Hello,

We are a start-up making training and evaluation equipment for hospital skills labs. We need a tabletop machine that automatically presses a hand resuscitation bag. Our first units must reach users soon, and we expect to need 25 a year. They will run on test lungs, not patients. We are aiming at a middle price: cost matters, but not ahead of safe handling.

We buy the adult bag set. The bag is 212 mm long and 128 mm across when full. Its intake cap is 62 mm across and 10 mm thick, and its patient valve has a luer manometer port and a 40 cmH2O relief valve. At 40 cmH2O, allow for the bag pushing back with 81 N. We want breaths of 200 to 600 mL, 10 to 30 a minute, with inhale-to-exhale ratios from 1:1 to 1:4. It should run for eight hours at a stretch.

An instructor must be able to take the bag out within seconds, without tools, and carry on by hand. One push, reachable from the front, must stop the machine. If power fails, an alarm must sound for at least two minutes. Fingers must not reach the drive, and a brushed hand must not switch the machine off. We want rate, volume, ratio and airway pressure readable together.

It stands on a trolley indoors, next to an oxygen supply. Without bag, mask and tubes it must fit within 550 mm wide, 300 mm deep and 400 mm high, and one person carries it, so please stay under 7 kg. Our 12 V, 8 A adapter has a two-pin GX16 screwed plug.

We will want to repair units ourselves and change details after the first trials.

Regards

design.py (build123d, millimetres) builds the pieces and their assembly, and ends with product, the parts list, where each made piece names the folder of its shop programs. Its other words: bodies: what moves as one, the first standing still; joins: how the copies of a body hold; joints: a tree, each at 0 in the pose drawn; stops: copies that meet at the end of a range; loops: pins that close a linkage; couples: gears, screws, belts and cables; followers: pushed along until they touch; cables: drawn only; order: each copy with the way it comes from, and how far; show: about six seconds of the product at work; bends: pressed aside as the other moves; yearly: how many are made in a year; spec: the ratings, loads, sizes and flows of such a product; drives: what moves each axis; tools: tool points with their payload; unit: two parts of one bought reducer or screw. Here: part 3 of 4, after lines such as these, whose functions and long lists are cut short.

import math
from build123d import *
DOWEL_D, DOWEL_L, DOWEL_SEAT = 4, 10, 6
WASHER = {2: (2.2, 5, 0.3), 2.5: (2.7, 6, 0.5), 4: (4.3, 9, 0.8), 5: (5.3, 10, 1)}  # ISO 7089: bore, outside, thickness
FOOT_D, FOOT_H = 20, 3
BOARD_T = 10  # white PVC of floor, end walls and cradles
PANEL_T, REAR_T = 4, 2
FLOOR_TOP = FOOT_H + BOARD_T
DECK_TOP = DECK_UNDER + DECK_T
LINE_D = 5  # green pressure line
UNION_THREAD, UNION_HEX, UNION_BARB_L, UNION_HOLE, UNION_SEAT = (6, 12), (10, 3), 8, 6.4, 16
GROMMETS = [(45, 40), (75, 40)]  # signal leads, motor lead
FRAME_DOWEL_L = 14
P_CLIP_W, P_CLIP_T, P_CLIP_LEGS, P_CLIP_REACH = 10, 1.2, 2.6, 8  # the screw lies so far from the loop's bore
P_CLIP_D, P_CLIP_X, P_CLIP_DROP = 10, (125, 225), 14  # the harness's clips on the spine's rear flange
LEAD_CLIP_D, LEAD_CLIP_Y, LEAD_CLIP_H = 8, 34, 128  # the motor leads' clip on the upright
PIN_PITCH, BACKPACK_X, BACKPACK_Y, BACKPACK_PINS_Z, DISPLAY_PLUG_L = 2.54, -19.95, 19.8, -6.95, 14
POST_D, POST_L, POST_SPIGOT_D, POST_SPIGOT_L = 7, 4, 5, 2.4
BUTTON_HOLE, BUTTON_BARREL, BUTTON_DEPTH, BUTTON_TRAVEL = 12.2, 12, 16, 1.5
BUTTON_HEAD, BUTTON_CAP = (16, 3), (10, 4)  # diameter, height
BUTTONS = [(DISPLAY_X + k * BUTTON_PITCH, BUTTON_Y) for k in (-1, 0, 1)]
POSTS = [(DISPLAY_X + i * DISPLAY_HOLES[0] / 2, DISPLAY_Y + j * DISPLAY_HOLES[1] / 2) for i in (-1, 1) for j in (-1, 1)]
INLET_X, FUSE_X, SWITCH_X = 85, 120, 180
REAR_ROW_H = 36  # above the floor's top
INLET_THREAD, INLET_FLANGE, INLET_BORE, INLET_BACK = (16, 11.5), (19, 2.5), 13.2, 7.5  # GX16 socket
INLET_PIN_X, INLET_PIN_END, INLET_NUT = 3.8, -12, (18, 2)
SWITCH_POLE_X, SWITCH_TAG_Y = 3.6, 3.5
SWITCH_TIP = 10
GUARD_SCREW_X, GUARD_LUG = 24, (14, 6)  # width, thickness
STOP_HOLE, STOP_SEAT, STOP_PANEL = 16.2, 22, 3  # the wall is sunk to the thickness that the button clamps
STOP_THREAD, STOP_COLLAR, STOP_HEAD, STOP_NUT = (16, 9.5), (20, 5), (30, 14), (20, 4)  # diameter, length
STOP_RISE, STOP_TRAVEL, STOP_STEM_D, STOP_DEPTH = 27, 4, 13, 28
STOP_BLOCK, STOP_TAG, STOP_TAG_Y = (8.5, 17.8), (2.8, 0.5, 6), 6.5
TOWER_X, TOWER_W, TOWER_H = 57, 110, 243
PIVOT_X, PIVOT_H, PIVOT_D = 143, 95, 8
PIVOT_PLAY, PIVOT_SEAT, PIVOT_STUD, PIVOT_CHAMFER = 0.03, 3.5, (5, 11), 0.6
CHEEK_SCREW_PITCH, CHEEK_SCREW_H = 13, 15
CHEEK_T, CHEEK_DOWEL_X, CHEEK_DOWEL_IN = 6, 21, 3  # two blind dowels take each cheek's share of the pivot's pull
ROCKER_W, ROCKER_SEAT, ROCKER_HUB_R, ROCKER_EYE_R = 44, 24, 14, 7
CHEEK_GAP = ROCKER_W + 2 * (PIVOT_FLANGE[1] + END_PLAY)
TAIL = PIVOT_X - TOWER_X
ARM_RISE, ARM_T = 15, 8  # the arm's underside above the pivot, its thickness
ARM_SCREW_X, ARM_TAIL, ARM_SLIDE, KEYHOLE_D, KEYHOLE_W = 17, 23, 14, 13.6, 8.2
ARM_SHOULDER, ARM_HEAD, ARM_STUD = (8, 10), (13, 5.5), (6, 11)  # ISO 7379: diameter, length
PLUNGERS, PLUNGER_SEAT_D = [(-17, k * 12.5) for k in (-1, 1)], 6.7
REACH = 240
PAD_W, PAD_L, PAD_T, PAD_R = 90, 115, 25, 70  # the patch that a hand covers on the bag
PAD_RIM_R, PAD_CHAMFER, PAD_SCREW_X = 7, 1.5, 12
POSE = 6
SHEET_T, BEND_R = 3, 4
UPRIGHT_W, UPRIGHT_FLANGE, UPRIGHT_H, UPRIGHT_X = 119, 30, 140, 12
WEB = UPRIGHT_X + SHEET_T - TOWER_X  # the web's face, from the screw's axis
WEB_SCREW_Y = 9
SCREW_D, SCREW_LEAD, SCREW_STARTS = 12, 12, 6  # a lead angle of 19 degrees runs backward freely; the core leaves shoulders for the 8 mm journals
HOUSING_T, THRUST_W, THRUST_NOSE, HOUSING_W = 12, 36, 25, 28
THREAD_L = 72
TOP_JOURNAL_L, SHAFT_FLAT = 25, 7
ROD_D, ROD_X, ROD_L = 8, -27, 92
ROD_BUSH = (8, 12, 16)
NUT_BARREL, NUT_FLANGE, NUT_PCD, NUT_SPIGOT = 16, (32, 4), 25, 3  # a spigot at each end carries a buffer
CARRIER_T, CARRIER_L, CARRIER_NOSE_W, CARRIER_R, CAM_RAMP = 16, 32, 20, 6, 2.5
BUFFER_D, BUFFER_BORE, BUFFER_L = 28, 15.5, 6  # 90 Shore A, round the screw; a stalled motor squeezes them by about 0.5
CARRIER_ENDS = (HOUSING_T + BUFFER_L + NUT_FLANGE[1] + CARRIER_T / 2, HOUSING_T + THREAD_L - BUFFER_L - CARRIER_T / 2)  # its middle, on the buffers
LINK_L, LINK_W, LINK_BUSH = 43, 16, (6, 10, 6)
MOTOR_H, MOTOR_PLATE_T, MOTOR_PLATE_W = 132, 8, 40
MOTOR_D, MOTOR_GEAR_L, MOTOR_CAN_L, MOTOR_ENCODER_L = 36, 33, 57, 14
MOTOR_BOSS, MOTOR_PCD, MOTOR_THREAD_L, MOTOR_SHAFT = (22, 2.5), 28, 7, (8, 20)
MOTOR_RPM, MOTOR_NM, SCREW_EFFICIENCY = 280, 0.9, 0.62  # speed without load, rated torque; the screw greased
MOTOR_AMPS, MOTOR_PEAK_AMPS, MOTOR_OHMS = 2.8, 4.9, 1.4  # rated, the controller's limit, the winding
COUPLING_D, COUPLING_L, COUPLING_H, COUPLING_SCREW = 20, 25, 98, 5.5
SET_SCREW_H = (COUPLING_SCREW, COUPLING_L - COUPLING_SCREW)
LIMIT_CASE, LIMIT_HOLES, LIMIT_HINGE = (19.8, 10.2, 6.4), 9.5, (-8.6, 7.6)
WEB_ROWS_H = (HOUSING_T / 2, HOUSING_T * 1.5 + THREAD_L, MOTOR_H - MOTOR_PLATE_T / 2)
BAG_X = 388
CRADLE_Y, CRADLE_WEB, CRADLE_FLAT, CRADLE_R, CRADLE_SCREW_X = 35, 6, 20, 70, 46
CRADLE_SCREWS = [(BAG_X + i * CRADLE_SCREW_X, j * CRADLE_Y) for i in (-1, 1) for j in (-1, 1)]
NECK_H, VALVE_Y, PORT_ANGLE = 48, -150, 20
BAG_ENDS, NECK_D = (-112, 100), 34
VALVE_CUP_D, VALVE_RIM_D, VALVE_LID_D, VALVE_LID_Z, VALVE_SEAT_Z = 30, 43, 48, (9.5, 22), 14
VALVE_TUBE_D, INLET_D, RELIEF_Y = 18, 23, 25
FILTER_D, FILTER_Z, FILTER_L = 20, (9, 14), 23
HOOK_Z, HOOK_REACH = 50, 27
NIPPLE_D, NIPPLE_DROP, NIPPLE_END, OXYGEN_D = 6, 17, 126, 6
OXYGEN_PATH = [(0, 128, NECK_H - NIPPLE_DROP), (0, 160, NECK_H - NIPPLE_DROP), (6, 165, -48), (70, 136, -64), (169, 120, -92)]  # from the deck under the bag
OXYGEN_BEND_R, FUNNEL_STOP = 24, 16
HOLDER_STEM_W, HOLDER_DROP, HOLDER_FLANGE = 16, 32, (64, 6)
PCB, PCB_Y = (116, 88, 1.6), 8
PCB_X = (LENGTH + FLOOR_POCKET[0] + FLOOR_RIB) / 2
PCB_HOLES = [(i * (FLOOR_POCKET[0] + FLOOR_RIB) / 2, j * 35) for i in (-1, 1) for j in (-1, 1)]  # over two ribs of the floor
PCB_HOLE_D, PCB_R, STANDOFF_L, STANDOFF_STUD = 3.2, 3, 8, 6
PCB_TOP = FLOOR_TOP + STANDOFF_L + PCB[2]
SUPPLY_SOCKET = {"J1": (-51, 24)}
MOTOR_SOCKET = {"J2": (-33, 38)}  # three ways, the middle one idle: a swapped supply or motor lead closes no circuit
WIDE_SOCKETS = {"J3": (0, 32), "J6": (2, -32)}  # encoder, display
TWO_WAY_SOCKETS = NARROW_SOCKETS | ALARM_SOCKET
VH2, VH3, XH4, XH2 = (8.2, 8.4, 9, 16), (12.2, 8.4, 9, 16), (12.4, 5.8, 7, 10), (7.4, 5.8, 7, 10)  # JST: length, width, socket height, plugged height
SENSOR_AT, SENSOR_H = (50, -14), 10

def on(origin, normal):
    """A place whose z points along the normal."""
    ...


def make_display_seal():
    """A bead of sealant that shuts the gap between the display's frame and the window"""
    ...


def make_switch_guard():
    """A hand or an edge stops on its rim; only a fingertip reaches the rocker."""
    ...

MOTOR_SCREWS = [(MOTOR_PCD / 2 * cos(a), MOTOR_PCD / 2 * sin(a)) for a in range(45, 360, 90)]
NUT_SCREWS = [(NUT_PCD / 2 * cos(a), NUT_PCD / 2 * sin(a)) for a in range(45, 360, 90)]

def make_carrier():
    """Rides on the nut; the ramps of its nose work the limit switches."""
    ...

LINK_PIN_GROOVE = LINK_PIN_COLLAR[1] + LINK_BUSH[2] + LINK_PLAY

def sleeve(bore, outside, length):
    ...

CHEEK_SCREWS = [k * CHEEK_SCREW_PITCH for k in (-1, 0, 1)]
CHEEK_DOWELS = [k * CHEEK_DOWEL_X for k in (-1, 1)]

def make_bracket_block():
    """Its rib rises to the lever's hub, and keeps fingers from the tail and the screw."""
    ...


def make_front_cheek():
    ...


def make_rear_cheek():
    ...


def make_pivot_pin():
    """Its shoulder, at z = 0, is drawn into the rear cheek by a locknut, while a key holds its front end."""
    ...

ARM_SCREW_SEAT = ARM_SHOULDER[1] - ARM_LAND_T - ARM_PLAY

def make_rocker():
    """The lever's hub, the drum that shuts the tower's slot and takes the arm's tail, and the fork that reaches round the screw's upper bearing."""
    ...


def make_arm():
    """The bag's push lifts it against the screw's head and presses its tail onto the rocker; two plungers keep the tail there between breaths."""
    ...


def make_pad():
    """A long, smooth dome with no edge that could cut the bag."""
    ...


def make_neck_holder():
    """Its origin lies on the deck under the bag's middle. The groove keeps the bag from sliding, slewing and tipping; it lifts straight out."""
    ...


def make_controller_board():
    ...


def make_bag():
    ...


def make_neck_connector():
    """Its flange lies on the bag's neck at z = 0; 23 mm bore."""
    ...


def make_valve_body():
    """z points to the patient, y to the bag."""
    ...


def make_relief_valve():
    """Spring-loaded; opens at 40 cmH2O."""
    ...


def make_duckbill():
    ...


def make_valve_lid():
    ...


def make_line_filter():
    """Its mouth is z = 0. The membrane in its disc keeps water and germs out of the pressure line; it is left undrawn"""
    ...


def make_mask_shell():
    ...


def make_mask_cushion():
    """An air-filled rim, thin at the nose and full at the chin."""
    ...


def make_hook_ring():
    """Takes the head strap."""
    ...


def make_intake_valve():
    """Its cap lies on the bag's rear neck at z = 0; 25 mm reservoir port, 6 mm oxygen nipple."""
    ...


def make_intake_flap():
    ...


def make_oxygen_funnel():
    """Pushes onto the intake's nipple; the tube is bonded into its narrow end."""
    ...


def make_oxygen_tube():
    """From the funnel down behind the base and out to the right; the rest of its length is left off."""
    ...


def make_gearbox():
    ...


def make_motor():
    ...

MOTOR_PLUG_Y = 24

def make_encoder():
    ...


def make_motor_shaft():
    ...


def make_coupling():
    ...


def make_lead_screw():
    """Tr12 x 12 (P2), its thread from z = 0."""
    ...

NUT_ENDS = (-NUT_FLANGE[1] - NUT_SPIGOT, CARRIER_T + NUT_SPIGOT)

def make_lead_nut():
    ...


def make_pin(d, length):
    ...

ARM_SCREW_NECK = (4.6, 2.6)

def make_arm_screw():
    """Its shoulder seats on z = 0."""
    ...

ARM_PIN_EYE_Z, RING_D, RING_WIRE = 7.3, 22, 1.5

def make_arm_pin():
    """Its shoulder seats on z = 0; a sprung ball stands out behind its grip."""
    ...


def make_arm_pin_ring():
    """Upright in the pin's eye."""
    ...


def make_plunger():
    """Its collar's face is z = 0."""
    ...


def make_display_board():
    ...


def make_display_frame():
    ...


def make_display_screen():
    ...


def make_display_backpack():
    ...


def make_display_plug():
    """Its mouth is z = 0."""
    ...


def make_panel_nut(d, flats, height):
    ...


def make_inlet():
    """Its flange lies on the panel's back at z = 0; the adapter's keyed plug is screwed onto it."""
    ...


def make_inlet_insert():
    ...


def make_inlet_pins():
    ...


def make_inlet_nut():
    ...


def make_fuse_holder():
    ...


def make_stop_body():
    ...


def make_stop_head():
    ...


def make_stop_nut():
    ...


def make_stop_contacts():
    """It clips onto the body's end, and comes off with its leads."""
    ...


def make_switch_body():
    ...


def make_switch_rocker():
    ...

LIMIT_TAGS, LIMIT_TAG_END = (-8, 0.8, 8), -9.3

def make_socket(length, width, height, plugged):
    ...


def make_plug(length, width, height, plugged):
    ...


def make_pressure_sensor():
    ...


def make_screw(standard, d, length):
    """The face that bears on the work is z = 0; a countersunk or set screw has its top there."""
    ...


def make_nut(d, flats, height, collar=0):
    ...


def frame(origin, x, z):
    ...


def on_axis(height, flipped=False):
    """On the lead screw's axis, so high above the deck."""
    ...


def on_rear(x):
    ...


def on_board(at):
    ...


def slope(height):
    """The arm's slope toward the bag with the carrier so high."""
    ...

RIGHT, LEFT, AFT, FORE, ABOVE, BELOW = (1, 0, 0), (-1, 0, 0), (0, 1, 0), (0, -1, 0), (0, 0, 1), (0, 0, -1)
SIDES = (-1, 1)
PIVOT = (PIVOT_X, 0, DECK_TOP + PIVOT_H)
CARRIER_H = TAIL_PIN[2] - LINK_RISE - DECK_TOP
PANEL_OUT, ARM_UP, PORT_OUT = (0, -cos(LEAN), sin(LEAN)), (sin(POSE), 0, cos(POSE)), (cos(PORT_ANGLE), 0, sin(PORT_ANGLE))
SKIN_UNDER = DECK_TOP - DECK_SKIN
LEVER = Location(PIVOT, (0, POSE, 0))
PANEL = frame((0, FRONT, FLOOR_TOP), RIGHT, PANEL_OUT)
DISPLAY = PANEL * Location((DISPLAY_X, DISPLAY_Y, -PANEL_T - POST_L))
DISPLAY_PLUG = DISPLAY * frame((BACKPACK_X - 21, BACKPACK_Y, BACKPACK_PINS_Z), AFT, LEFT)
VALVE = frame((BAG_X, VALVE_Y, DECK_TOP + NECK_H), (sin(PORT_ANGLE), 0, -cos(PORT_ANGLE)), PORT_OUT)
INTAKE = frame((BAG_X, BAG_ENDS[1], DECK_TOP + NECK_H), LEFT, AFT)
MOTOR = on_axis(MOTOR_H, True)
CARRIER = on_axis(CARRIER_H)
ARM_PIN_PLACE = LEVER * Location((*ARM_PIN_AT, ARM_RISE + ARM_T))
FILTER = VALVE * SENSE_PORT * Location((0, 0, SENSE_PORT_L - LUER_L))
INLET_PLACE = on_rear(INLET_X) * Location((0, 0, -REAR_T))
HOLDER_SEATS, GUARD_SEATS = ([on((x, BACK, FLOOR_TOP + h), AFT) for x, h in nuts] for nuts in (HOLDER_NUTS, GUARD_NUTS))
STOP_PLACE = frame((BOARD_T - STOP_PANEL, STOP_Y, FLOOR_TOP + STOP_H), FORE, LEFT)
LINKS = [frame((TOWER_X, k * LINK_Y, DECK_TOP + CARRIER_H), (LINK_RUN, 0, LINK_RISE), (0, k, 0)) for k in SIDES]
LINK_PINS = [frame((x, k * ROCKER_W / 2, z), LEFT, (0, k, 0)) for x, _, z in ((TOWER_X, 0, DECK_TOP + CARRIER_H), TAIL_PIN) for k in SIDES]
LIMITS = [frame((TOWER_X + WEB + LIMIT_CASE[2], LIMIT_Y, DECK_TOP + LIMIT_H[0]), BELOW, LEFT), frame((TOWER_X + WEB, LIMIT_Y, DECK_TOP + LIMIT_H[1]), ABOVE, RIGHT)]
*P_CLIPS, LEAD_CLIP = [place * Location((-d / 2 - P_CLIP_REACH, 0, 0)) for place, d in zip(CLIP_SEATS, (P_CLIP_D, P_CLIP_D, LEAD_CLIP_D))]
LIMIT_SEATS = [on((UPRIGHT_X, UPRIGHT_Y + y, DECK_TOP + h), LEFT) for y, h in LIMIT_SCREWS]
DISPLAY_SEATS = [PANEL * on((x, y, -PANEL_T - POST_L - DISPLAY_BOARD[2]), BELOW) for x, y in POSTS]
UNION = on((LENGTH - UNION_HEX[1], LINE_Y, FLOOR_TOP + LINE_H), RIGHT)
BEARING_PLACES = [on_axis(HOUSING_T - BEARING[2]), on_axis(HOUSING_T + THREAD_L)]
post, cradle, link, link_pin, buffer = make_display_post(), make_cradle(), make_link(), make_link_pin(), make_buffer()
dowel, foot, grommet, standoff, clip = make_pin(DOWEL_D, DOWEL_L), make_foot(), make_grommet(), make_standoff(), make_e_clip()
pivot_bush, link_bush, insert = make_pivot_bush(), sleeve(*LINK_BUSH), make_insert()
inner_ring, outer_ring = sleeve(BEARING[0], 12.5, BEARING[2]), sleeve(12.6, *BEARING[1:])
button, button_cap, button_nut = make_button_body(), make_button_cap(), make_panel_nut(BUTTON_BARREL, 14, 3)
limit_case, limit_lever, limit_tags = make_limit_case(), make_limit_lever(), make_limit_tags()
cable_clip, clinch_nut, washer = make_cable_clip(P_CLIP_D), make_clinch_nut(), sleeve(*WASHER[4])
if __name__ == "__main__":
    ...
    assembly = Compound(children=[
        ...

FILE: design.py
        *[on((UPRIGHT_X, k * WEB_SCREW_Y, DECK_TOP + h), LEFT) * make_screw("ISO4762", 4, 12) for h in WEB_ROWS_H for k in SIDES],  # Web screw
        *[on((TOWER_X + WEB + DOWEL_SEAT - 0.5, 0, DECK_TOP + h), LEFT) * dowel for h in WEB_ROWS_H],  # Dowel
        MOTOR * make_gearbox(),  # Gearbox-1
        MOTOR * Location((0, 0, -MOTOR_GEAR_L)) * make_motor(),  # Motor-1
        MOTOR * Location((0, 0, -MOTOR_GEAR_L - MOTOR_CAN_L)) * make_encoder(),  # Encoder-1
        MOTOR * make_motor_shaft(),  # Motor shaft-1
        *[MOTOR * Location((x, y, MOTOR_PLATE_T)) * make_screw("ISO4762", 3, 14) for x, y in MOTOR_SCREWS],  # Flange screw
        on_axis(COUPLING_H) * make_coupling(),  # Coupling-1
        *[on_axis(COUPLING_H + z) * on((SHAFT_FLAT - MOTOR_SHAFT[0] / 2 + 6, 0, 0), RIGHT) * make_screw("ISO4026", 4, 6) for z in SET_SCREW_H],  # Set screw
        on_axis(HOUSING_T) * make_lead_screw(),  # Lead screw-1
        *[place * inner_ring for place in BEARING_PLACES],  # Bearing inner ring
        *[place * outer_ring for place in BEARING_PLACES],  # Bearing outer ring
        on_axis(0) * Location((ROD_X, 0, 0)) * make_pin(ROD_D, ROD_L),  # Guide rod-1
        *[CARRIER * Location((0, 0, z)) * buffer for z in (-CARRIER_T / 2 - NUT_FLANGE[1] - BUFFER_L, CARRIER_T / 2)],  # Buffer
        CARRIER * make_carrier(),  # Carrier-1
        CARRIER * Location((0, 0, -CARRIER_T / 2)) * make_lead_nut(),  # Lead nut-1
        *[CARRIER * Location((x, y, CARRIER_T / 2)) * make_screw("ISO10642", 3, 20) for x, y in NUT_SCREWS],  # Carrier screw
        CARRIER * Location((ROD_X, 0, -CARRIER_T / 2)) * sleeve(*ROD_BUSH),  # Rod bush-1
        *[place * link for place in LINKS],  # Link
        *[place * Location((x, 0, 0)) * link_bush for place in LINKS for x in (0, LINK_L)],  # Link bush
        *[place * link_pin for place in LINK_PINS],  # Link pin
        *[place * Location((0, 0, LINK_PIN_GROOVE + 0.05)) * clip for place in LINK_PINS],  # Clip
        *[place * limit_case for place in LIMITS],  # Limit switch
        *[place * limit_lever for place in LIMITS],  # Limit switch lever
        *[place * limit_tags for place in LIMITS],  # Limit switch tags
        *[place * on((0, 0, -SHEET_T - LIMIT_CASE[2]), BELOW) * make_screw("ISO4762", 2, 12) for place in LIMIT_SEATS],  # Limit screw
        *[place * sleeve(*WASHER[2]) for place in LIMIT_SEATS],  # Limit washer
        *[place * Location((0, 0, WASHER[2][2])) * make_nut(2, 4, 1.6) for place in LIMIT_SEATS],  # Limit nut

        Location((PIVOT_X, 0, DECK_TOP)) * make_bracket_block(),  # Bracket block-1
        frame((PIVOT_X, -CHEEK_GAP / 2, DECK_TOP), RIGHT, FORE) * make_front_cheek(),  # Front cheek-1
        frame((PIVOT_X, CHEEK_GAP / 2, DECK_TOP), LEFT, AFT) * make_rear_cheek(),  # Rear cheek-1
        *[on((PIVOT_X + x, k * (CHEEK_GAP / 2 + CHEEK_T), DECK_TOP + CHEEK_SCREW_H), (0, k, 0)) * make_screw("ISO10642", 3, 16) for k in SIDES for x in CHEEK_SCREWS],  # Cheek screw
        *[on((PIVOT_X + x, k * (CHEEK_GAP / 2 + CHEEK_DOWEL_IN), DECK_TOP + CHEEK_SCREW_H), (0, -k, 0)) * dowel for k in SIDES for x in CHEEK_DOWELS],  # Dowel
        on((PIVOT_X, CHEEK_GAP / 2 + PIVOT_SEAT, PIVOT[2]), FORE) * make_pivot_pin(),  # Pivot pin-1
        on((PIVOT_X, CHEEK_GAP / 2 + CHEEK_T, PIVOT[2]), AFT) * sleeve(*WASHER[5]),  # Pivot washer-1
        on((PIVOT_X, CHEEK_GAP / 2 + CHEEK_T + WASHER[5][2], PIVOT[2]), AFT) * make_nut(5, 8, 4.7, 1.5),  # Pivot nut-1
        LEVER * make_rocker(),  # Rocker-1
        *[LEVER * on((0, k * ROCKER_W / 2, 0), (0, k, 0)) * pivot_bush for k in SIDES],  # Pivot bush
        LEVER * Location((0, 0, ARM_RISE)) * make_arm(),  # Arm-1
        LEVER * Location((ARM_SCREW_X, 0, ARM_RISE - ARM_SCREW_SEAT)) * make_arm_screw(),  # Arm screw-1
        *[LEVER * Location((x, y, ARM_RISE + ARM_T)) * make_plunger() for x, y in PLUNGERS],  # Arm plunger
        ARM_PIN_PLACE * make_arm_pin(),  # Arm pin-1
        ARM_PIN_PLACE * Location((0, ARM_PIN_EYE_Z, ARM_PIN_EYE_Z), (90, 0, 0)) * make_arm_pin_ring(),  # Arm pin ring-1
        LEVER * Location((REACH, 0, ARM_RISE)) * make_pad(),  # Pad-1
        *[LEVER * Location((REACH + k * PAD_SCREW_X, 0, ARM_RISE)) * insert for k in SIDES],  # Pad insert
        *[LEVER * Location((REACH + k * PAD_SCREW_X, 0, ARM_RISE + ARM_T)) * make_screw("ISO10642", 4, 16) for k in SIDES],  # Pad screw

        *[frame((BAG_X, k * CRADLE_Y + BOARD_T / 2, DECK_TOP), RIGHT, FORE) * cradle for k in SIDES],  # Cradle
        *[on((x, y, SKIN_UNDER), BELOW) * make_screw("ISO7380", 4, 14) for x, y in CRADLE_SCREWS],  # Cradle screw
        Location((BAG_X, 0, DECK_TOP)) * make_neck_holder(),  # Neck holder-1
        *[place * on((0, 0, -REAR_T), BELOW) * clinch_nut for place in HOLDER_SEATS],  # Clinch nut
        *[place * Location((0, 0, HOLDER_FLANGE[1])) * washer for place in HOLDER_SEATS],  # Washer
        *[place * Location((0, 0, HOLDER_FLANGE[1] + WASHER[4][2])) * make_screw("ISO7380", 4, 12) for place in HOLDER_SEATS],  # Holder screw
        Location((BAG_X, 0, DECK_TOP)) * make_bag(),  # Bag-1
        on((BAG_X, BAG_ENDS[0], DECK_TOP + NECK_H), FORE) * make_neck_connector(),  # Neck connector-1
        VALVE * make_valve_body(),  # Patient valve-1
        VALVE * Location((0, RELIEF_Y, -15)) * make_relief_valve(),  # Relief valve-1
        VALVE * Location((0, 0, VALVE_SEAT_Z)) * make_duckbill(),  # Duckbill-1
        VALVE * make_valve_lid(),  # Valve lid-1
        FILTER * make_line_filter(),  # Line filter-1
        VALVE * make_mask_shell(),  # Mask shell-1
        VALVE * make_mask_cushion(),  # Mask cushion-1
        VALVE * Location((0, 0, HOOK_Z)) * make_hook_ring(),  # Hook ring-1
        INTAKE * make_intake_valve(),  # Intake valve-1
        INTAKE * Location((0, 0, -10)) * make_intake_flap(),  # Intake flap-1
        on((BAG_X, OXYGEN_PATH[0][1] - FUNNEL_STOP, DECK_TOP + NECK_H - NIPPLE_DROP), AFT) * make_oxygen_funnel(),  # Oxygen funnel-1
        Location((BAG_X, 0, DECK_TOP)) * make_oxygen_tube(),  # Oxygen tube-1

        *[PANEL * Location((x, y, -PANEL_T)) * post for x, y in POSTS],  # Display post
        DISPLAY * make_display_board(),  # Display board-1
        DISPLAY * make_display_frame(),  # Display frame-1
        DISPLAY * make_display_screen(),  # Display screen-1
        DISPLAY * make_display_backpack(),  # Display backpack-1
        DISPLAY * Location((0, 0, POST_L)) * make_display_seal(),  # Display seal-1
        DISPLAY_PLUG * make_display_plug(),  # Display plug-1
        *[place * sleeve(*WASHER[2.5]) for place in DISPLAY_SEATS],  # Display washer
        *[place * Location((0, 0, WASHER[2.5][2])) * make_screw("ISO4762", 2.5, 8) for place in DISPLAY_SEATS],  # Display screw
        *[PANEL * Location((x, y, 0)) * button for x, y in BUTTONS],  # Button body
        *[PANEL * Location((x, y, 0)) * button_cap for x, y in BUTTONS],  # Button cap
        *[PANEL * Location((x, y, -PANEL_T)) * button_nut for x, y in BUTTONS],  # Button nut
        INLET_PLACE * make_inlet(),  # Power inlet-1
        INLET_PLACE * make_inlet_insert(),  # Inlet insert-1
        INLET_PLACE * make_inlet_pins(),  # Inlet pins-1
        INLET_PLACE * make_inlet_nut(),  # Inlet nut-1
        on_rear(FUSE_X) * make_fuse_holder(),  # Fuse holder-1
        on_rear(FUSE_X) * Location((0, 0, -REAR_T)) * make_panel_nut(12, 15, 4),  # Fuse holder nut-1
        STOP_PLACE * make_stop_body(),  # Stop button body-1
        STOP_PLACE * make_stop_head(),  # Stop button head-1

        STOP_PLACE * Location((0, 0, -STOP_PANEL)) * make_stop_nut(),  # Stop button nut-1
        STOP_PLACE * make_stop_contacts(),  # Stop button contacts-1
        on_rear(SWITCH_X) * make_switch_body(),  # Main switch-1
        on_rear(SWITCH_X) * Location((0, 0, 0), (SWITCH_TIP, 0, 0)) * make_switch_rocker(),  # Main switch rocker-1
        on_rear(SWITCH_X) * make_switch_guard(),  # Switch guard-1
        *[place * on((0, 0, -REAR_T), BELOW) * clinch_nut for place in GUARD_SEATS],  # Clinch nut
        *[place * Location((0, 0, GUARD_LUG[1])) * washer for place in GUARD_SEATS],  # Washer
        *[place * Location((0, 0, GUARD_LUG[1] + WASHER[4][2])) * make_screw("ISO7380", 4, 12) for place in GUARD_SEATS],  # Guard screw
        Location((PCB_X, PCB_Y, PCB_TOP - PCB[2])) * make_controller_board(),  # Controller board-1
        *[Location((PCB_X + x, PCB_Y + y, FLOOR_TOP)) * standoff for x, y in PCB_HOLES],  # Standoff
        *[on_board(at) * make_screw("ISO7380", 3, 6) for at in PCB_HOLES],  # Board screw
        on_board(SUPPLY_SOCKET["J1"]) * make_socket(*VH2),  # Power socket-1
        on_board(SUPPLY_SOCKET["J1"]) * make_plug(*VH2),  # Power plug-1
        on_board(MOTOR_SOCKET["J2"]) * make_socket(*VH3),  # Three way socket-1
        on_board(MOTOR_SOCKET["J2"]) * make_plug(*VH3),  # Three way plug-1
        *[on_board(at) * make_socket(*XH4) for at in WIDE_SOCKETS.values()],  # Four way socket
        *[on_board(at) * make_plug(*XH4) for at in WIDE_SOCKETS.values()],  # Four way plug
        *[on_board(at) * make_socket(*XH2) for at in TWO_WAY_SOCKETS.values()],  # Two way socket
        *[on_board(at) * make_plug(*XH2) for at in TWO_WAY_SOCKETS.values()],  # Two way plug
        on_board(SENSOR_AT) * make_pressure_sensor(),  # Pressure sensor-1
    ])


# ---------------------------------------------------------------- the product

def copies(name, *numbers):
    return [f"{name}-{n}" for n in numbers]


def every(name, count):
    return copies(name, *range(1, count + 1))


def made(name, material, finish):
    return {name: {"folder": name.lower().replace(" ", "_"), "material": material, "finish": finish}}


def bought(what, material, finish, grams, **more):
    return {"bought": what, "material": material, "finish": finish, "grams": grams, **more}


def thread(male, d, pitch, start, end, at=(0, 0)):
    return {"male": male, "d": d, "pitch": pitch, "from": [*at, start], "to": [*at, end]}


def put(what, way=None, travel=30, **more):
    return {"put": [what] if isinstance(what, str) else what, **({"from": way, "travel": travel} if way else {}), **more}


def group(name, *steps):
    return {"group": name, "steps": list(steps)}


def spot(place, *point):
    return tuple((place * Location(point)).position)


def back(way):
    return tuple(-v for v in way)


def lead(d, colour, start, leaving, via, end, arriving):
    return {"d": d, "finish": colour, "through": [["frame", start, leaving], *[["frame", p] for p in via], ["frame", end, arriving]]}


def plug_top(name, pin=0):
    """Where a wire enters the plug on that socket of the board."""
    sockets, size = next((s, size) for s, size in ((SUPPLY_SOCKET, VH2), (MOTOR_SOCKET, VH3), (WIDE_SOCKETS, XH4), (TWO_WAY_SOCKETS, XH2)) if name in s)
    return spot(on_board(sockets[name]), pin, 0, size[3])


def over(point, height, dx=0, dy=0):
    return point[0] + dx, point[1] + dy, point[2] + height


def through_grommet(number, dx, dy):
    x, y = GROMMETS[number]
    return [(x + dx, y + dy, DECK_TOP + 6), (x + dx, y + dy, DECK_TOP - 8)]


def through_clips(up, out):
    """A wire's place in the harness, from the middle of the clips."""
    return [spot(place, up, along, P_CLIP_T + P_CLIP_D / 2 + out) for place in P_CLIPS for along in (-P_CLIP_W, P_CLIP_W)]


def through_lead_clip(out):
    return [spot(LEAD_CLIP, 0, along, P_CLIP_T + LEAD_CLIP_D / 2 + out) for along in (-P_CLIP_W, 0, P_CLIP_W)]


def limit_wire(switch, tag, socket, pin, dx, dy):
    start, end = spot(LIMITS[switch], tag, LIMIT_TAG_END, LIMIT_CASE[2] / 2), plug_top(socket, pin)
    via = [over(start, -2, 5, 8 + dy), (42 + dx, 41 + dy, (start[2] + DECK_TOP + 14) / 2), *through_grommet(0, dx, dy), (54 + dx, 38 + dy, 86),
           *through_clips(3, dy), over(end, 42, -22, dy), over(end, 20, -3)]
    return lead(1.2, "blue plastic", start, AFT, via, end, BELOW)


def switch_tag(pole, side):
    return spot(on_rear(SWITCH_X), pole * SWITCH_POLE_X, side * SWITCH_TAG_Y, -22)


def stop_tag(side):
    return spot(STOP_PLACE, 0, side * STOP_TAG_Y, -STOP_DEPTH - STOP_TAG[2])


def alarm_wire(side):
    start, end = switch_tag(-1, side), plug_top("J10", 1.25 * side)
    via = [over(start, 1, 1, -16), *[(x, y, z + 1.5 * side) for x, y, z in ((192, 4, 58), (214, -4, 66), (244, 12, 66))], over(end, 24, -4, -8)]
    return lead(1.2, "orange plastic", start, FORE, via, end, BELOW)


def button_wire(number, socket, side):
    x, y = BUTTONS[number]
    start, end = spot(PANEL, x + 2.5 * side, y, -BUTTON_DEPTH - 5), plug_top(socket, 1.25 * side)
    via = [over(start, -4, 0, 12), ((3 * start[0] + end[0]) / 4, -70, 24), over(end, 16, (start[0] - end[0]) / 8, -16)]
    return lead(1.2, "white plastic", start, back(PANEL_OUT), via, end, BELOW)


WHITE, YELLOW, GREEN_TUBE = "#f0f0ec plastic", "#e6d20c plastic", "#8cc4ae plastic"
AL, SHEET_AL, BRONZE = "aluminium 6061-T6", "aluminium 5052-H32", "sintered bronze SINT-A50, soaked in oxygen-safe PFPE oil"
GEARMOTOR = f"planetary gear motor 36 mm, 12 V, {MOTOR_RPM} rpm, {MOTOR_NM} N m, {MOTOR_AMPS} A, with two-channel Hall encoder"
LEAD_SCREW = "lead screw and nut Tr12 x 12 (P2), ends machined, greased with oxygen-safe PFPE"
RESUSCITATOR = "adult hand resuscitator set, 1650 mL, with patient valve, manometer port, 40 cmH2O relief valve and mask"
OXYGEN_TUBE = "oxygen tube 6 x 4 with funnel connector"
LCD = "LCD module with I2C backpack 2004, 20 x 4, 98 x 60, 5 V"
BUTTON = "push button switch with red cap, M12 barrel, momentary, 1 A"
STOP = "emergency stop button 16 mm, 30 mm head, twist release, 1 NC, 5 A"
ROCKER_SWITCH = "rocker switch, two poles, on-off, snap-in, 20 mm round, 10 A"
LIMIT = "subminiature microswitch with lever, roller, 20 x 10, 5 A, solder"
INLET = "GX aviation connector, 16 mm panel socket, 2 pins, 125 V, 7 A"
DETENT_PIN = "detent pin 5 x 20 with ring, stainless, 12 kN double shear"
BULKHEAD = "bulkhead hose barb union M6, for tube of 3 mm bore, white nylon, with nut"
FUSE = "panel fuse holder 5 x 20, M12, with fuse T4A"
RATIO = 2 * math.pi * TAIL / SCREW_LEAD
LEVER_NM = round(MOTOR_NM * RATIO * SCREW_EFFICIENCY)
PAD_NEWTONS = 81  # the bag's reaction at 40 cmH2O
CARRIER_RANGE = [h - CARRIER_H for h in CARRIER_ENDS]
LEVER_RANGE = [slope(h) - POSE for h in CARRIER_ENDS]
ROW_Z = FLOOR_TOP + REAR_ROW_H
ENCODER_PLUG = [spot(MOTOR, dx, -MOTOR_PLUG_Y, -MOTOR_GEAR_L - MOTOR_CAN_L - MOTOR_ENCODER_L / 2) for dx in (-4, 4)]
PLUGS = ["Power plug-1", "Three way plug-1", *every("Four way plug", 2), *every("Two way plug", 6)]
SOCKETS = [name.replace("plug", "socket") for name in PLUGS]
BAG_SET = ["Bag-1", "Neck connector-1", "Patient valve-1", "Relief valve-1", "Duckbill-1", "Valve lid-1",
           "Mask shell-1", "Mask cushion-1", "Hook ring-1", "Intake valve-1", "Intake flap-1"]

product = {
    "name": "Automatic bag resuscitator",
    "yearly": 25,
    "pieces": {
        **made("Deck", "PVC", WHITE), **made("Floor", "PVC", WHITE), **made("Left wall", "PVC", WHITE), **made("Right wall", "PVC", WHITE),
        **made("Front panel", "PVC", "#176b38 plastic"), **made("Rear panel", SHEET_AL, "white paint"), **made("Display post", "PVC", WHITE),
        **made("Spine", SHEET_AL, "aluminium"), **made("Upright", SHEET_AL, "aluminium"),
        **made("Tower front", "acrylic", YELLOW), **made("Tower back", "acrylic", YELLOW), **made("Tower left", "acrylic", YELLOW),
        **made("Tower right", "acrylic", YELLOW), **made("Tower cap", "acrylic", YELLOW), **made("Slot hood", "acrylic", YELLOW),
        **made("Thrust block", AL, "aluminium"), **made("Bearing block", AL, "aluminium"), **made("Motor plate", AL, "aluminium"),
        **made("Carrier", AL, "aluminium"), **made("Link", AL, "aluminium"), **made("Link pin", "stainless steel 303", "stainless steel"),
        **made("Buffer", "rubber NBR", "black rubber"),
        **made("Bracket block", AL, "white paint"), **made("Front cheek", AL, "white paint"), **made("Rear cheek", AL, "white paint"),
        **made("Pivot pin", "steel C45", "blackened steel"), **made("Rocker", AL, "white paint"), **made("Arm", AL, "white paint"),
        **made("Pad", "PETG", WHITE), **made("Cradle", "PVC", WHITE), **made("Neck holder", "PETG", WHITE), **made("Switch guard", "PETG", WHITE),
        **made("Controller board", "FR4", "green"),

        "Gearbox": bought(GEARMOTOR, "steel and zinc", "steel", 152, threads=[thread(False, 3, 0.5, 0, -MOTOR_THREAD_L, at) for at in MOTOR_SCREWS]),
        "Motor": bought(GEARMOTOR, "zinc steel", "grey zinc steel", 215),
        "Encoder": bought(GEARMOTOR, "pa6", "black plastic", 12),
        "Motor shaft": bought(GEARMOTOR, "steel C45", "steel", 11),
        "Coupling": bought("slit coupling 20 x 25, bores 8 and 8, set screws M4, 2 N m", "aluminium 7075-T6", "aluminium", 17,
                           threads=[{"male": False, "d": 4, "pitch": 0.7, "from": [COUPLING_D / 2, 0, z], "to": [MOTOR_SHAFT[0] / 2, 0, z]} for z in SET_SCREW_H]),
        "Lead screw": bought(LEAD_SCREW, "stainless steel 304", "rolled steel", 68, threads=[thread(True, SCREW_D, SCREW_LEAD / SCREW_STARTS, 0, THREAD_L)]),
        "Lead nut": bought(LEAD_SCREW, "phosphor bronze", "brass", 38,
                           threads=[thread(False, SCREW_D, SCREW_LEAD / SCREW_STARTS, *NUT_ENDS), *[thread(False, 3, 0.5, 0, -NUT_FLANGE[1], at) for at in NUT_SCREWS]]),
        "Bearing inner ring": {"bought": "BEARING 608"},
        "Bearing outer ring": {"bought": "BEARING 608"},
        "Guide rod": bought(f"guide shaft {ROD_D} h6 x {ROD_L}, hardened and ground", "hardened shaft steel", "bright steel", 36),
        "Rod bush": bought("sintered bronze bush 8 x 12 x 16, without oil", BRONZE, "bronze, brass-coloured", 6.6),
        "Link bush": bought("sintered bronze bush 6 x 10 x 6, without oil", BRONZE, "bronze, brass-coloured", 2),
        "Pivot bush": bought("flanged sintered bush 8 x 12 x 12, flange 16 x 2, without oil", BRONZE, "bronze, brass-coloured", 6.1),
        "Frame sleeve": bought("aluminium round spacer M5 x 5, plain, outside 10", "aluminium", "plain aluminium", 0.76),
        "Arm screw": bought("shoulder screw 8 x 10, M6, ISO 7379, 12.9", "alloy steel 12.9", "blackened steel", 11.1,
                            threads=[thread(True, ARM_STUD[0], 1, -ARM_SCREW_NECK[1], -ARM_STUD[1])]),
        "Arm plunger": bought("press-in ball plunger 6 x 7 with collar, stainless, 1.6 mm stroke, 12 to 18 N", "stainless steel 303", "stainless steel", 1.1),
        "Arm pin": bought(DETENT_PIN, "stainless steel 304", "stainless steel", 5.5),
        "Arm pin ring": bought(DETENT_PIN, "stainless steel 304", "stainless steel", 0.89),
        "Limit switch": bought(LIMIT, "pbt", "black plastic", 1.3),
        "Limit switch lever": bought(LIMIT, "stainless steel 301", "stainless steel", 0.25),
        "Limit switch tags": bought(LIMIT, "brass", "silver-plated", 0.28),

        "Bag": bought(RESUSCITATOR, "silicone", "#e9e6dc rubber", 240),
        "Neck connector": bought(RESUSCITATOR, "PC", "clear", 4),
        "Patient valve": bought(RESUSCITATOR, "PC", "clear", 15),
        "Relief valve": bought(RESUSCITATOR, "PC", "clear", 3),
        "Duckbill": bought(RESUSCITATOR, "silicone", "#c4a226 rubber", 3),
        "Valve lid": bought(RESUSCITATOR, "PC", "clear", 14),
        "Mask shell": bought(RESUSCITATOR, "PC", "clear", 18),
        "Mask cushion": bought(RESUSCITATOR, "silicone", "#c9c4cc rubber", 16),
        "Hook ring": bought(RESUSCITATOR, "PP", "#4f9e7c plastic", 2),
        "Intake valve": bought(RESUSCITATOR, "PC", "clear", 30),
        "Intake flap": bought(RESUSCITATOR, "silicone", "#e9e6dc rubber", 1),
        "Line filter": bought("hydrophobic bacterial filter 0.2 um, 20 mm disc, luer socket and barb, for one patient", "PP", "clear", 1.2),
        "Oxygen funnel": bought(OXYGEN_TUBE, "PVC", GREEN_TUBE, 1, flexible=True),
        "Oxygen tube": bought(OXYGEN_TUBE, "PVC", GREEN_TUBE, 6, flexible=True),

        "Display board": bought(LCD, "glass-filled epoxy board", "green", 18),
        "Display frame": bought(LCD, "mild steel", "black", 15),
        "Display screen": bought(LCD, "glass and acrylic light guide", "#f8f870, lit", 34),
        "Display backpack": bought(LCD, "epoxy board with parts", "black", 6),
        "Display seal": bought("bead of polyurethane sealant, black", "polyurethane", "black rubber", 0.7),
        "Display plug": bought("crimp connector plug, 4 ways at 2.54 mm", "pa6", "black plastic", 0.5),
        "Button body": bought(BUTTON, "pa6", "black plastic", 3, threads=[thread(True, BUTTON_BARREL, 0.75, 0, -11)]),
        "Button cap": bought(BUTTON, "pa6", "#b8303c plastic", 0.6),
        "Button nut": bought(BUTTON, "nickel brass", "nickel", 1.1, threads=[thread(False, BUTTON_BARREL, 0.75, 0, -3)]),
        "Power inlet": bought(INLET, "zinc alloy, nickel plated", "nickel", 9.6, threads=[thread(True, INLET_THREAD[0], 1, 0, INLET_THREAD[1])]),
        "Inlet insert": bought(INLET, "phenolic", "black plastic", 1.2),
        "Inlet pins": bought(INLET, "brass, silver plated", "brass", 0.91),
        "Inlet nut": bought(INLET, "brass, nickel plated", "nickel", 1.4, threads=[thread(False, INLET_THREAD[0], 1, REAR_T, REAR_T + INLET_NUT[1])]),
        "Fuse holder": bought(FUSE, "pbt", "black plastic", 7, threads=[thread(True, 12, 1, 0, -11)]),
        "Fuse holder nut": bought(FUSE, "pa6", "black plastic", 0.5, threads=[thread(False, 12, 1, 0, -4)]),
        "Stop button body": bought(STOP, "pa6", "yellow plastic", 5, threads=[thread(True, STOP_THREAD[0], 1, -0.5, -STOP_THREAD[1])]),
        "Stop button head": bought(STOP, "pa6", "red plastic", 6),
        "Stop button nut": bought(STOP, "pa6", "grey plastic", 1.5, threads=[thread(False, STOP_THREAD[0], 1, 0, -STOP_NUT[1])]),
        "Stop button contacts": bought(STOP, "pa6", "grey plastic", 5),
        "Main switch": bought(ROCKER_SWITCH, "pa6", "black plastic", 4.1),
        "Main switch rocker": bought(ROCKER_SWITCH, "pc", "black plastic", 1.6),
        "Power socket": bought("JST VH connector header, 2 ways, 10 A", "pa6", "white plastic", 0.7),
        "Power plug": bought("JST VH connector housing with crimp contacts, 2 ways, 10 A", "pa6", "white plastic", 0.7),
        "Three way socket": bought("JST VH connector header, 3 ways, 10 A", "pa6", "white plastic", 1),
        "Three way plug": bought("JST VH connector housing with crimp contacts, 3 ways, 10 A", "pa6", "white plastic", 0.9),
        "Four way socket": bought("JST XH connector header, 4 ways, 3 A", "pa6", "white plastic", 0.4),
        "Four way plug": bought("JST XH connector housing with crimp contacts, 4 ways, 3 A", "pa6", "white plastic", 0.4),
        "Two way socket": bought("JST XH connector header, 2 ways, 3 A", "pa6", "white plastic", 0.2),
        "Two way plug": bought("JST XH connector housing with crimp contacts, 2 ways, 3 A", "pa6", "white plastic", 0.2),
        "Pressure sensor": bought("pressure sensor XGZP6859D, 10 kPa, I2C, 5 V", "pps", "black plastic", 0.4),
        "Grommet": bought("nylon snap-in grommet bushing for a 19.1 mm hole, bore 15.9", "pa6", "black plastic", 1, flexible=True),
        "Cable clip": bought("nylon P-clip 10 mm, 10 wide, M4, black", "pa6", "black plastic", 0.85, flexible=True),
        "Lead clip": bought("nylon P-clip 8 mm, 10 wide, M4, black", "pa6", "black plastic", 0.75, flexible=True),
        "Union": bought(BULKHEAD, "pa6", "white plastic", 0.7, threads=[thread(True, UNION_THREAD[0], 1, 0, -UNION_THREAD[1])]),
        "Union nut": bought(BULKHEAD, "pa6", "white plastic", 0.2, threads=[thread(False, UNION_THREAD[0], 1, 0, UNION_HEX[1])]),
        "Standoff": bought("male-female hexagon standoff M3 x 8 + 6, 5.5 across flats, brass", "brass", "brass", 1.8,
                           threads=[thread(True, 3, 0.5, -0.75, -STANDOFF_STUD), thread(False, 3, 0.5, STANDOFF_L, 2)]),

        "Foot": {"bought": f"FOOT {FOOT_D}x{FOOT_H}"},
        "Dowel": {"bought": f"ISO2338 {DOWEL_D}x{DOWEL_L}"},
        "Frame dowel": {"bought": f"ISO2338 {DOWEL_D}x{FRAME_DOWEL_L}"},
        "Clip": {"bought": "DIN6799 5"},
        "Pad insert": {"bought": "INSERT M4x8"},
        "Pivot washer": {"bought": "ISO7089 M5"},
        "Pivot nut": {"bought": "ISO7040 M5"},
        "Spine nut": {"bought": "ISO10511 M4"},
        "Clinch nut": {"bought": "CLINCH M4"},
        "Limit nut": {"bought": "ISO4032 M2"},
        "Limit washer": {"bought": "ISO7089 M2"},
        "Display washer": {"bought": "NYLON M2.5"},
        "Washer": {"bought": "ISO7089 M4"},
        "Set screw": {"bought": "ISO4026 M4x6"},
        "Floor screw": {"bought": "ISO10642 M3x20"},
        "Spine screw": {"bought": "ISO10642 M4x16"},
        "Pad screw": {"bought": "ISO10642 M4x16"},
        "Cheek screw": {"bought": "ISO10642 M3x16", "finish": "white paint"},
        "Carrier screw": {"bought": "ISO10642 M3x20"},
        "Limit screw": {"bought": "ISO4762 M2x12"},
        "Display screw": {"bought": "ISO4762 M2.5x8"},
        "Flange screw": {"bought": "ISO4762 M3x14"},
        "Web screw": {"bought": "ISO4762 M4x12"},
        "Frame screw": {"bought": "ISO4762 M5x20"},
        "Board screw": {"bought": "ISO7380 M3x6"},
        "Rear screw": {"bought": "ISO7380 M3x12"},
        "Cover screw": {"bought": "ISO7380 M4x10"},
        "Clip screw": {"bought": "ISO7380 M4x10"},
        "Holder screw": {"bought": "ISO7380 M4x12"},
        "Guard screw": {"bought": "ISO7380 M4x12"},
        "Cradle screw": {"bought": "ISO7380 M4x14"},
    },
    "bodies": {
        "frame": ["Deck-1"],
        "lever": ["Rocker-1", "Arm-1", "Pad-1", *every("Pivot bush", 2), "Arm screw-1", *every("Arm plunger", 2), "Arm pin-1", "Arm pin ring-1",
                  *every("Pad insert", 2), *every("Pad screw", 2), *copies("Link pin", 3, 4), *copies("Clip", 3, 4)],
        "carrier": ["Carrier-1", "Lead nut-1", "Rod bush-1", *every("Carrier screw", 4), *every("Buffer", 2), *copies("Link pin", 1, 2), *copies("Clip", 1, 2)],
        "front link": ["Link-1", *copies("Link bush", 1, 2)],
        "rear link": ["Link-2", *copies("Link bush", 3, 4)],
        "screw": ["Lead screw-1", "Coupling-1", "Motor shaft-1", *every("Set screw", 2), *every("Bearing inner ring", 2)],
        "home roller": ["Limit switch lever-1"],
        "end roller": ["Limit switch lever-2"],
        **{f"button {n}": [f"Button cap-{n}"] for n in (1, 2, 3)},
        "stop head": ["Stop button head-1"],
        "switch rocker": ["Main switch rocker-1"],
    },
    # The acrylic cover is annealed before it is cemented; that step is not listed
    # The bushes are soaked in PFPE oil under vacuum before they are pressed in; that step is not listed
    # The screws and set screws of drive, lever and frame take a threadlocker that is safe on plastics; it is not listed
    # Bushes, bearings and dowels are drawn at their nominal sizes; their own tolerances give the press and the running play
    "joins": [
        *[[wall, piece, "glue"] for wall in ("Left wall-1", "Right wall-1") for piece in ("Deck-1", "Front panel-1")],
        ["Front panel-1", "Deck-1", "glue"],
        *[[name, "Front panel-1", "glue"] for name in every("Display post", 4)],
        *[[name, "Floor-1", "glue"] for name in every("Foot", 4)],  # self-adhesive
        *[[side, face, "glue"] for side in ("Tower left-1", "Tower right-1", "Tower cap-1") for face in ("Tower front-1", "Tower back-1")],
        *[["Tower cap-1", side, "glue"] for side in ("Tower left-1", "Tower right-1")],
        ["Slot hood-1", "Tower right-1", "glue"],
        *[[name, piece, "press"] for name, piece in zip(copies("Dowel", 5, 6, 7), ("Thrust block-1", "Bearing block-1", "Motor plate-1"))],
        *[[name, "Bracket block-1", "press"] for name in (*copies("Dowel", 8, 9, 10, 11), *copies("Frame dowel", 3, 4))],
        *[[name, "Thrust block-1", "press"] for name in every("Frame dowel", 2)],
        *[[name, "Rear panel-1", "press"] for name in copies("Clinch nut", 6, 7, 8, 9)],
        ["Display seal-1", "Front panel-1", "glue"], ["Display seal-1", "Display frame-1", "glue"],
        ["Arm pin-1", "Rocker-1", "snap"], ["Line filter-1", "Valve lid-1", "press"], ["Inlet insert-1", "Power inlet-1", "press"],
        *[[name, "Deck-1", "snap"] for name in every("Grommet", 2)],
        *[[f"Clinch nut-{n}", "Spine-1" if n < 3 else "Upright-1", "press"] for n in (1, 2, 3, 4, 5)],
        ["Bearing outer ring-1", "Thrust block-1", "press"], ["Bearing outer ring-2", "Bearing block-1", "press"],
        *[[name, "Lead screw-1", "press"] for name in every("Bearing inner ring", 2)],
        ["Guide rod-1", "Thrust block-1", "press"], ["Rod bush-1", "Carrier-1", "press"],
        *[[name, "Lead nut-1", "press"] for name in every("Buffer", 2)],
        *[[f"Link pin-{n}", "Carrier-1" if n < 3 else "Rocker-1", "press"] for n in (1, 2, 3, 4)],
        *[[f"Link bush-{n}", f"Link-{(n + 1) // 2}", "press"] for n in (1, 2, 3, 4)],
        *[[f"Clip-{n}", f"Link pin-{n}", "snap"] for n in (1, 2, 3, 4)],
        *[[name, "Rocker-1", "press"] for name in every("Pivot bush", 2)],
        *[[name, "Arm-1", "press"] for name in every("Arm plunger", 2)],
        *[[name, "Pad-1", "press"] for name in every("Pad insert", 2)],  # knurled, and set in hot
        *[["Bag-1", name, "rests"] for name in every("Cradle", 2)],
        ["Oxygen funnel-1", "Intake valve-1", "press"], ["Oxygen tube-1", "Oxygen funnel-1", "glue"],
        ["Main switch-1", "Rear panel-1", "snap"], ["Display plug-1", "Display backpack-1", "press"],
        *[[name, "Controller board-1", "solder"] for name in (*SOCKETS, "Pressure sensor-1")],
        *[[plug, socket, "press"] for plug, socket in zip(PLUGS, SOCKETS)],  # keyed, and held by their own ramps
    ],
    "joints": [
        {"name": "lever", "type": "hinge", "on": "frame", "moves": "lever", "at": PIVOT, "axis": AFT, "range": LEVER_RANGE},
        {"name": "carrier", "type": "slide", "on": "frame", "moves": "carrier", "at": spot(CARRIER, 0, 0, 0), "axis": ABOVE, "range": CARRIER_RANGE},
        *[{"name": name, "type": "hinge", "on": "carrier", "moves": name, "at": spot(place, 0, 0, LINK_BUSH[2] / 2), "axis": AFT}
          for name, place in zip(("front link", "rear link"), LINKS)],
        {"name": "screw", "type": "hinge", "on": "frame", "moves": "screw", "at": spot(on_axis(HOUSING_T + THREAD_L / 2), 0, 0, 0), "axis": ABOVE},
        *[{"name": name, "type": "hinge", "on": "frame", "moves": name, "at": spot(place, *LIMIT_HINGE, LIMIT_CASE[2] / 2), "axis": axis, "range": [0, 10.5]}
          for name, place, axis in zip(("home roller", "end roller"), LIMITS, (RIGHT, LEFT))],
        *[{"name": f"button {n + 1}", "type": "slide", "on": "frame", "moves": f"button {n + 1}", "at": spot(PANEL, x, y, BUTTON_HEAD[1]),
           "axis": back(PANEL_OUT), "range": [0, BUTTON_TRAVEL]} for n, (x, y) in enumerate(BUTTONS)],
        {"name": "stop", "type": "slide", "on": "frame", "moves": "stop head", "at": spot(STOP_PLACE, 0, 0, STOP_COLLAR[1]), "axis": RIGHT, "range": [0, STOP_TRAVEL]},
        {"name": "main switch", "type": "hinge", "on": "frame", "moves": "switch rocker", "at": spot(on_rear(SWITCH_X), 0, 0, 0),
         "axis": RIGHT, "range": [0, 2 * SWITCH_TIP]},
    ],
    "loops": [{"between": [name, "lever"], "at": spot(place, LINK_L, 0, LINK_BUSH[2] / 2), "axis": AFT} for name, place in zip(("front link", "rear link"), LINKS)],
    "couples": [{"follows": "screw", "drive": "carrier", "ratio": -360 / SCREW_LEAD, "between": ["Lead screw-1", "Lead nut-1"], "unit": True}],
    "stops": [{"joint": "carrier", "at": at, "between": pair}
              for at, pair in zip(CARRIER_RANGE, (["Buffer-1", "Thrust block-1"], ["Buffer-2", "Bearing block-1"]))],
    "followers": [{"joint": name, "between": [lever, "Carrier-1"], "toward": -1} for name, lever in zip(("home roller", "end roller"), every("Limit switch lever", 2))],
    "bends": [["Bag-1", "Pad-1"], ["Bag-1", "Arm-1"]],
    # The speed is that without load; against the full 81 N the lever makes 25 degrees a second or more.
    "drives": [{"joint": "lever", "by": ["Gearbox-1", "Motor shaft-1"], "rated": LEVER_NM, "peak": round(LEVER_NM * MOTOR_PEAK_AMPS / MOTOR_AMPS),
                "speed": round(6 * MOTOR_RPM / RATIO), "brake": False}],
    # The lever carries no weight: its load is the bag's upward push, given here in kilograms
    "tools": [{"on": "Pad-1", "at": spot(LEVER, REACH, 0, ARM_RISE - PAD_T), "payload_kg": round(PAD_NEWTONS / 9.81, 1)}],
    # 12 V, 8 A from an outside adapter with a keyed, screwed plug: inlet, fuse T4A, stop button, main switch, J1, and Q6, which
    # blocks a reversed supply. The stop button cuts everything but the alarm.
    # 12 V rail: H-bridge Q2 to Q5 (30 A, gate drivers U1 and U4) to the gearmotor on J2 (pins 1 and 3) by the black lead; 2.8 A rated, held to 4.9 A
    # by the shunt R5 and its amplifier U5. Without the program, each limit switch shuts off the drive toward its own end (Q7, Q8), the
    # resettable fuse F1 (holds 3 A, trips at 5 A) cuts an unregulated stall, and the watchdog U6 resets a hung controller in 1 s, which opens the bridge.
    # There is no brake: about 25 N at the pad lift the arm.
    # 5 V rail, 1 A from converter U2: controller A1, encoder on J3 and display on J6 by the grey leads, pressure sensor U3.
    # Alarm rail, 4.7 V and 9 mA from the 1.5 F store C10, through the main switch's second pole on J10 by the orange wires: the buzzer
    # sounds unless the controller holds it quiet, so for 3 minutes after a lost supply, a blown fuse or the stop button. The latch Q10
    # and Q11 bridges that pole until the controller releases it, after a stop that was confirmed at the front: so switching off sounds it too.
    # Inputs: home switch on J4 and full-press switch on J5 (both normally closed) by the blue wires, buttons on J7 to J9 by the white
    # ones, the bridge's temperature, and airway pressure from the patient valve through the filter and the green line to U3.
    # The leads to J1, J10 and the stop button have a loop, so that the rear panel can be drawn out.
    # The controller's program, which times the breaths and limits current and pressure, is left out
    "cables": [
        lead(2.2, "red plastic", spot(INLET_PLACE, -INLET_PIN_X, 0, INLET_PIN_END), FORE, [(91, 30, ROW_Z), (102, 19, ROW_Z), (114, 23, ROW_Z)],
             spot(on_rear(FUSE_X), 3, 0, -32), AFT),
        lead(2.2, "red plastic", spot(on_rear(FUSE_X), -3, 0, -32), FORE, [(123, 14, 48), (112, -14, 40), (88, -28, 34), (66, -8, 33), (62, 22, 35)], stop_tag(-1), LEFT),
        lead(2.2, "red plastic", stop_tag(1), RIGHT, [(58, 27, 52), (66, 2, 58), (90, -18, 62), (130, -4, 62), (160, 20, 57), (174, 31, 53)], switch_tag(1, 1), AFT),
        lead(2.2, "red plastic", switch_tag(1, -1), FORE, [(177, 22, 45), (182, -8, 46), (198, -22, 48), (213, -6, 51), (222, 22, 54)], plug_top("J1", -2), BELOW),
        lead(2.2, "black plastic", spot(INLET_PLACE, INLET_PIN_X, 0, INLET_PIN_END), FORE,
             [(82, 32, 47), (90, 12, 44), (114, -6, 50), (150, -22, 51), (200, -30, 55), (224, -6, 58), (229, 22, 56)], plug_top("J1", 2), BELOW),
        alarm_wire(-1), alarm_wire(1),
        lead(4, "black rubber", ENCODER_PLUG[1], AFT, [(61, 39, 332), (55, 45, 312), (32, 46, 276), *through_lead_clip(1.8), (34, 47, 196), (66, 44, 150), *through_grommet(1, 0, 0),
             (82, 40, 85), (98, 38, 77), *through_clips(-1, 2.3), (245, 42, 67)], plug_top("J2"), BELOW),
        lead(3.5, "grey rubber", ENCODER_PLUG[0], AFT, [(52, 39, 332), (46, 45, 312), (27, 46, 278), *through_lead_clip(-2), (26, 50, 196), (40, 46, 150), *through_grommet(0, -1.9, 0),
             (50, 39, 82), (70, 33, 76), *through_clips(-1, -2.3), (262, 34, 72), (277, 39, 54)], plug_top("J3"), BELOW),
        limit_wire(0, LIMIT_TAGS[0], "J4", -1.25, 1.4, -2), limit_wire(0, LIMIT_TAGS[2], "J4", 1.25, 2.7, -0.7),
        limit_wire(1, LIMIT_TAGS[0], "J5", -1.25, 2.7, 0.7), limit_wire(1, LIMIT_TAGS[2], "J5", 1.25, 1.4, 2),
        lead(3.5, "grey rubber", spot(DISPLAY_PLUG, 0, 0, DISPLAY_PLUG_L), LEFT, [(272, -56, 72), (268, -38, 64), (278, -26, 50)], plug_top("J6"), BELOW),
        *[button_wire(number, socket, side) for number, socket in enumerate(("J7", "J8", "J9")) for side in SIDES],
        lead(LINE_D, GREEN_TUBE, spot(FILTER, 0, 0, FILTER_L), tuple(Plane(FILTER).z_dir),
             [(415, -99, 179), (430, -94, 181), (466, -88, 175), (488, -84, 158), (502, -84, 141), (509, -82, 110), (505, -74, 77), (490, -58, 49), (472, -44, 30)],
             spot(UNION, 0, 0, UNION_HEX[1] + 1), LEFT),
        lead(LINE_D, GREEN_TUBE, spot(UNION, 0, 0, -UNION_THREAD[1] - 1), LEFT, [(400, -34, 36), (360, -17, 58), (337, -8, 54)],
             spot(on_board(SENSOR_AT), 0, 0, SENSOR_H), BELOW),
    ],
    "order": [
        put("Deck-1"),
        put(every("Dowel", 4), BELOW), put(["Left wall-1", "Right wall-1"], BELOW),
        group("panel", put("Front panel-1"), put(every("Display post", 4), back(PANEL_OUT)),
              put(["Display board-1", "Display frame-1", "Display screen-1", "Display backpack-1"], back(PANEL_OUT)),
              put(every("Display washer", 4), back(PANEL_OUT)), put(every("Display screw", 4), back(PANEL_OUT)), put("Display seal-1", in_place="poured"),
              put("Display plug-1", LEFT, 10),
              put([*every("Button body", 3), *every("Button cap", 3)], PANEL_OUT), put(every("Button nut", 3), back(PANEL_OUT))),
        put("@panel", FORE, 80),
        put(every("Grommet", 2), ABOVE),
        group("spine", put("Spine-1"), put(every("Clinch nut", 2), FORE, 10)),
        put("@spine", BELOW, 120), put(every("Spine screw", 2), ABOVE), put(every("Spine nut", 2), BELOW),
        put(every("Frame sleeve", 8), ABOVE),
        put(every("Cradle", 2), ABOVE), put(every("Cradle screw", 4), BELOW, 120),
        put("Union-1", RIGHT), put("Union nut-1", LEFT),
        put(["Stop button body-1", "Stop button head-1"], LEFT), put("Stop button nut-1", RIGHT),
        group("spindle", put(["Lead screw-1", "Lead nut-1"]),
              group("carrier", put("Carrier-1"), put("Rod bush-1", ABOVE), put("Link pin-1", FORE), put("Link pin-2", AFT)),
              put("@carrier", ABOVE, 80), put(every("Carrier screw", 4), ABOVE), put("Buffer-1", BELOW, 60), put("Buffer-2", ABOVE, 60)),
        group("upper bearing", put("Bearing block-1"), put("Dowel-6", LEFT), put(["Bearing inner ring-2", "Bearing outer ring-2"], BELOW)),
        group("upright", put("Upright-1"), put("Clinch nut-3", LEFT), put(copies("Clinch nut", 4, 5), FORE),
              put([*every("Limit switch", 2), *every("Limit switch lever", 2), *every("Limit switch tags", 2)], RIGHT), put(every("Limit screw", 4), RIGHT)),
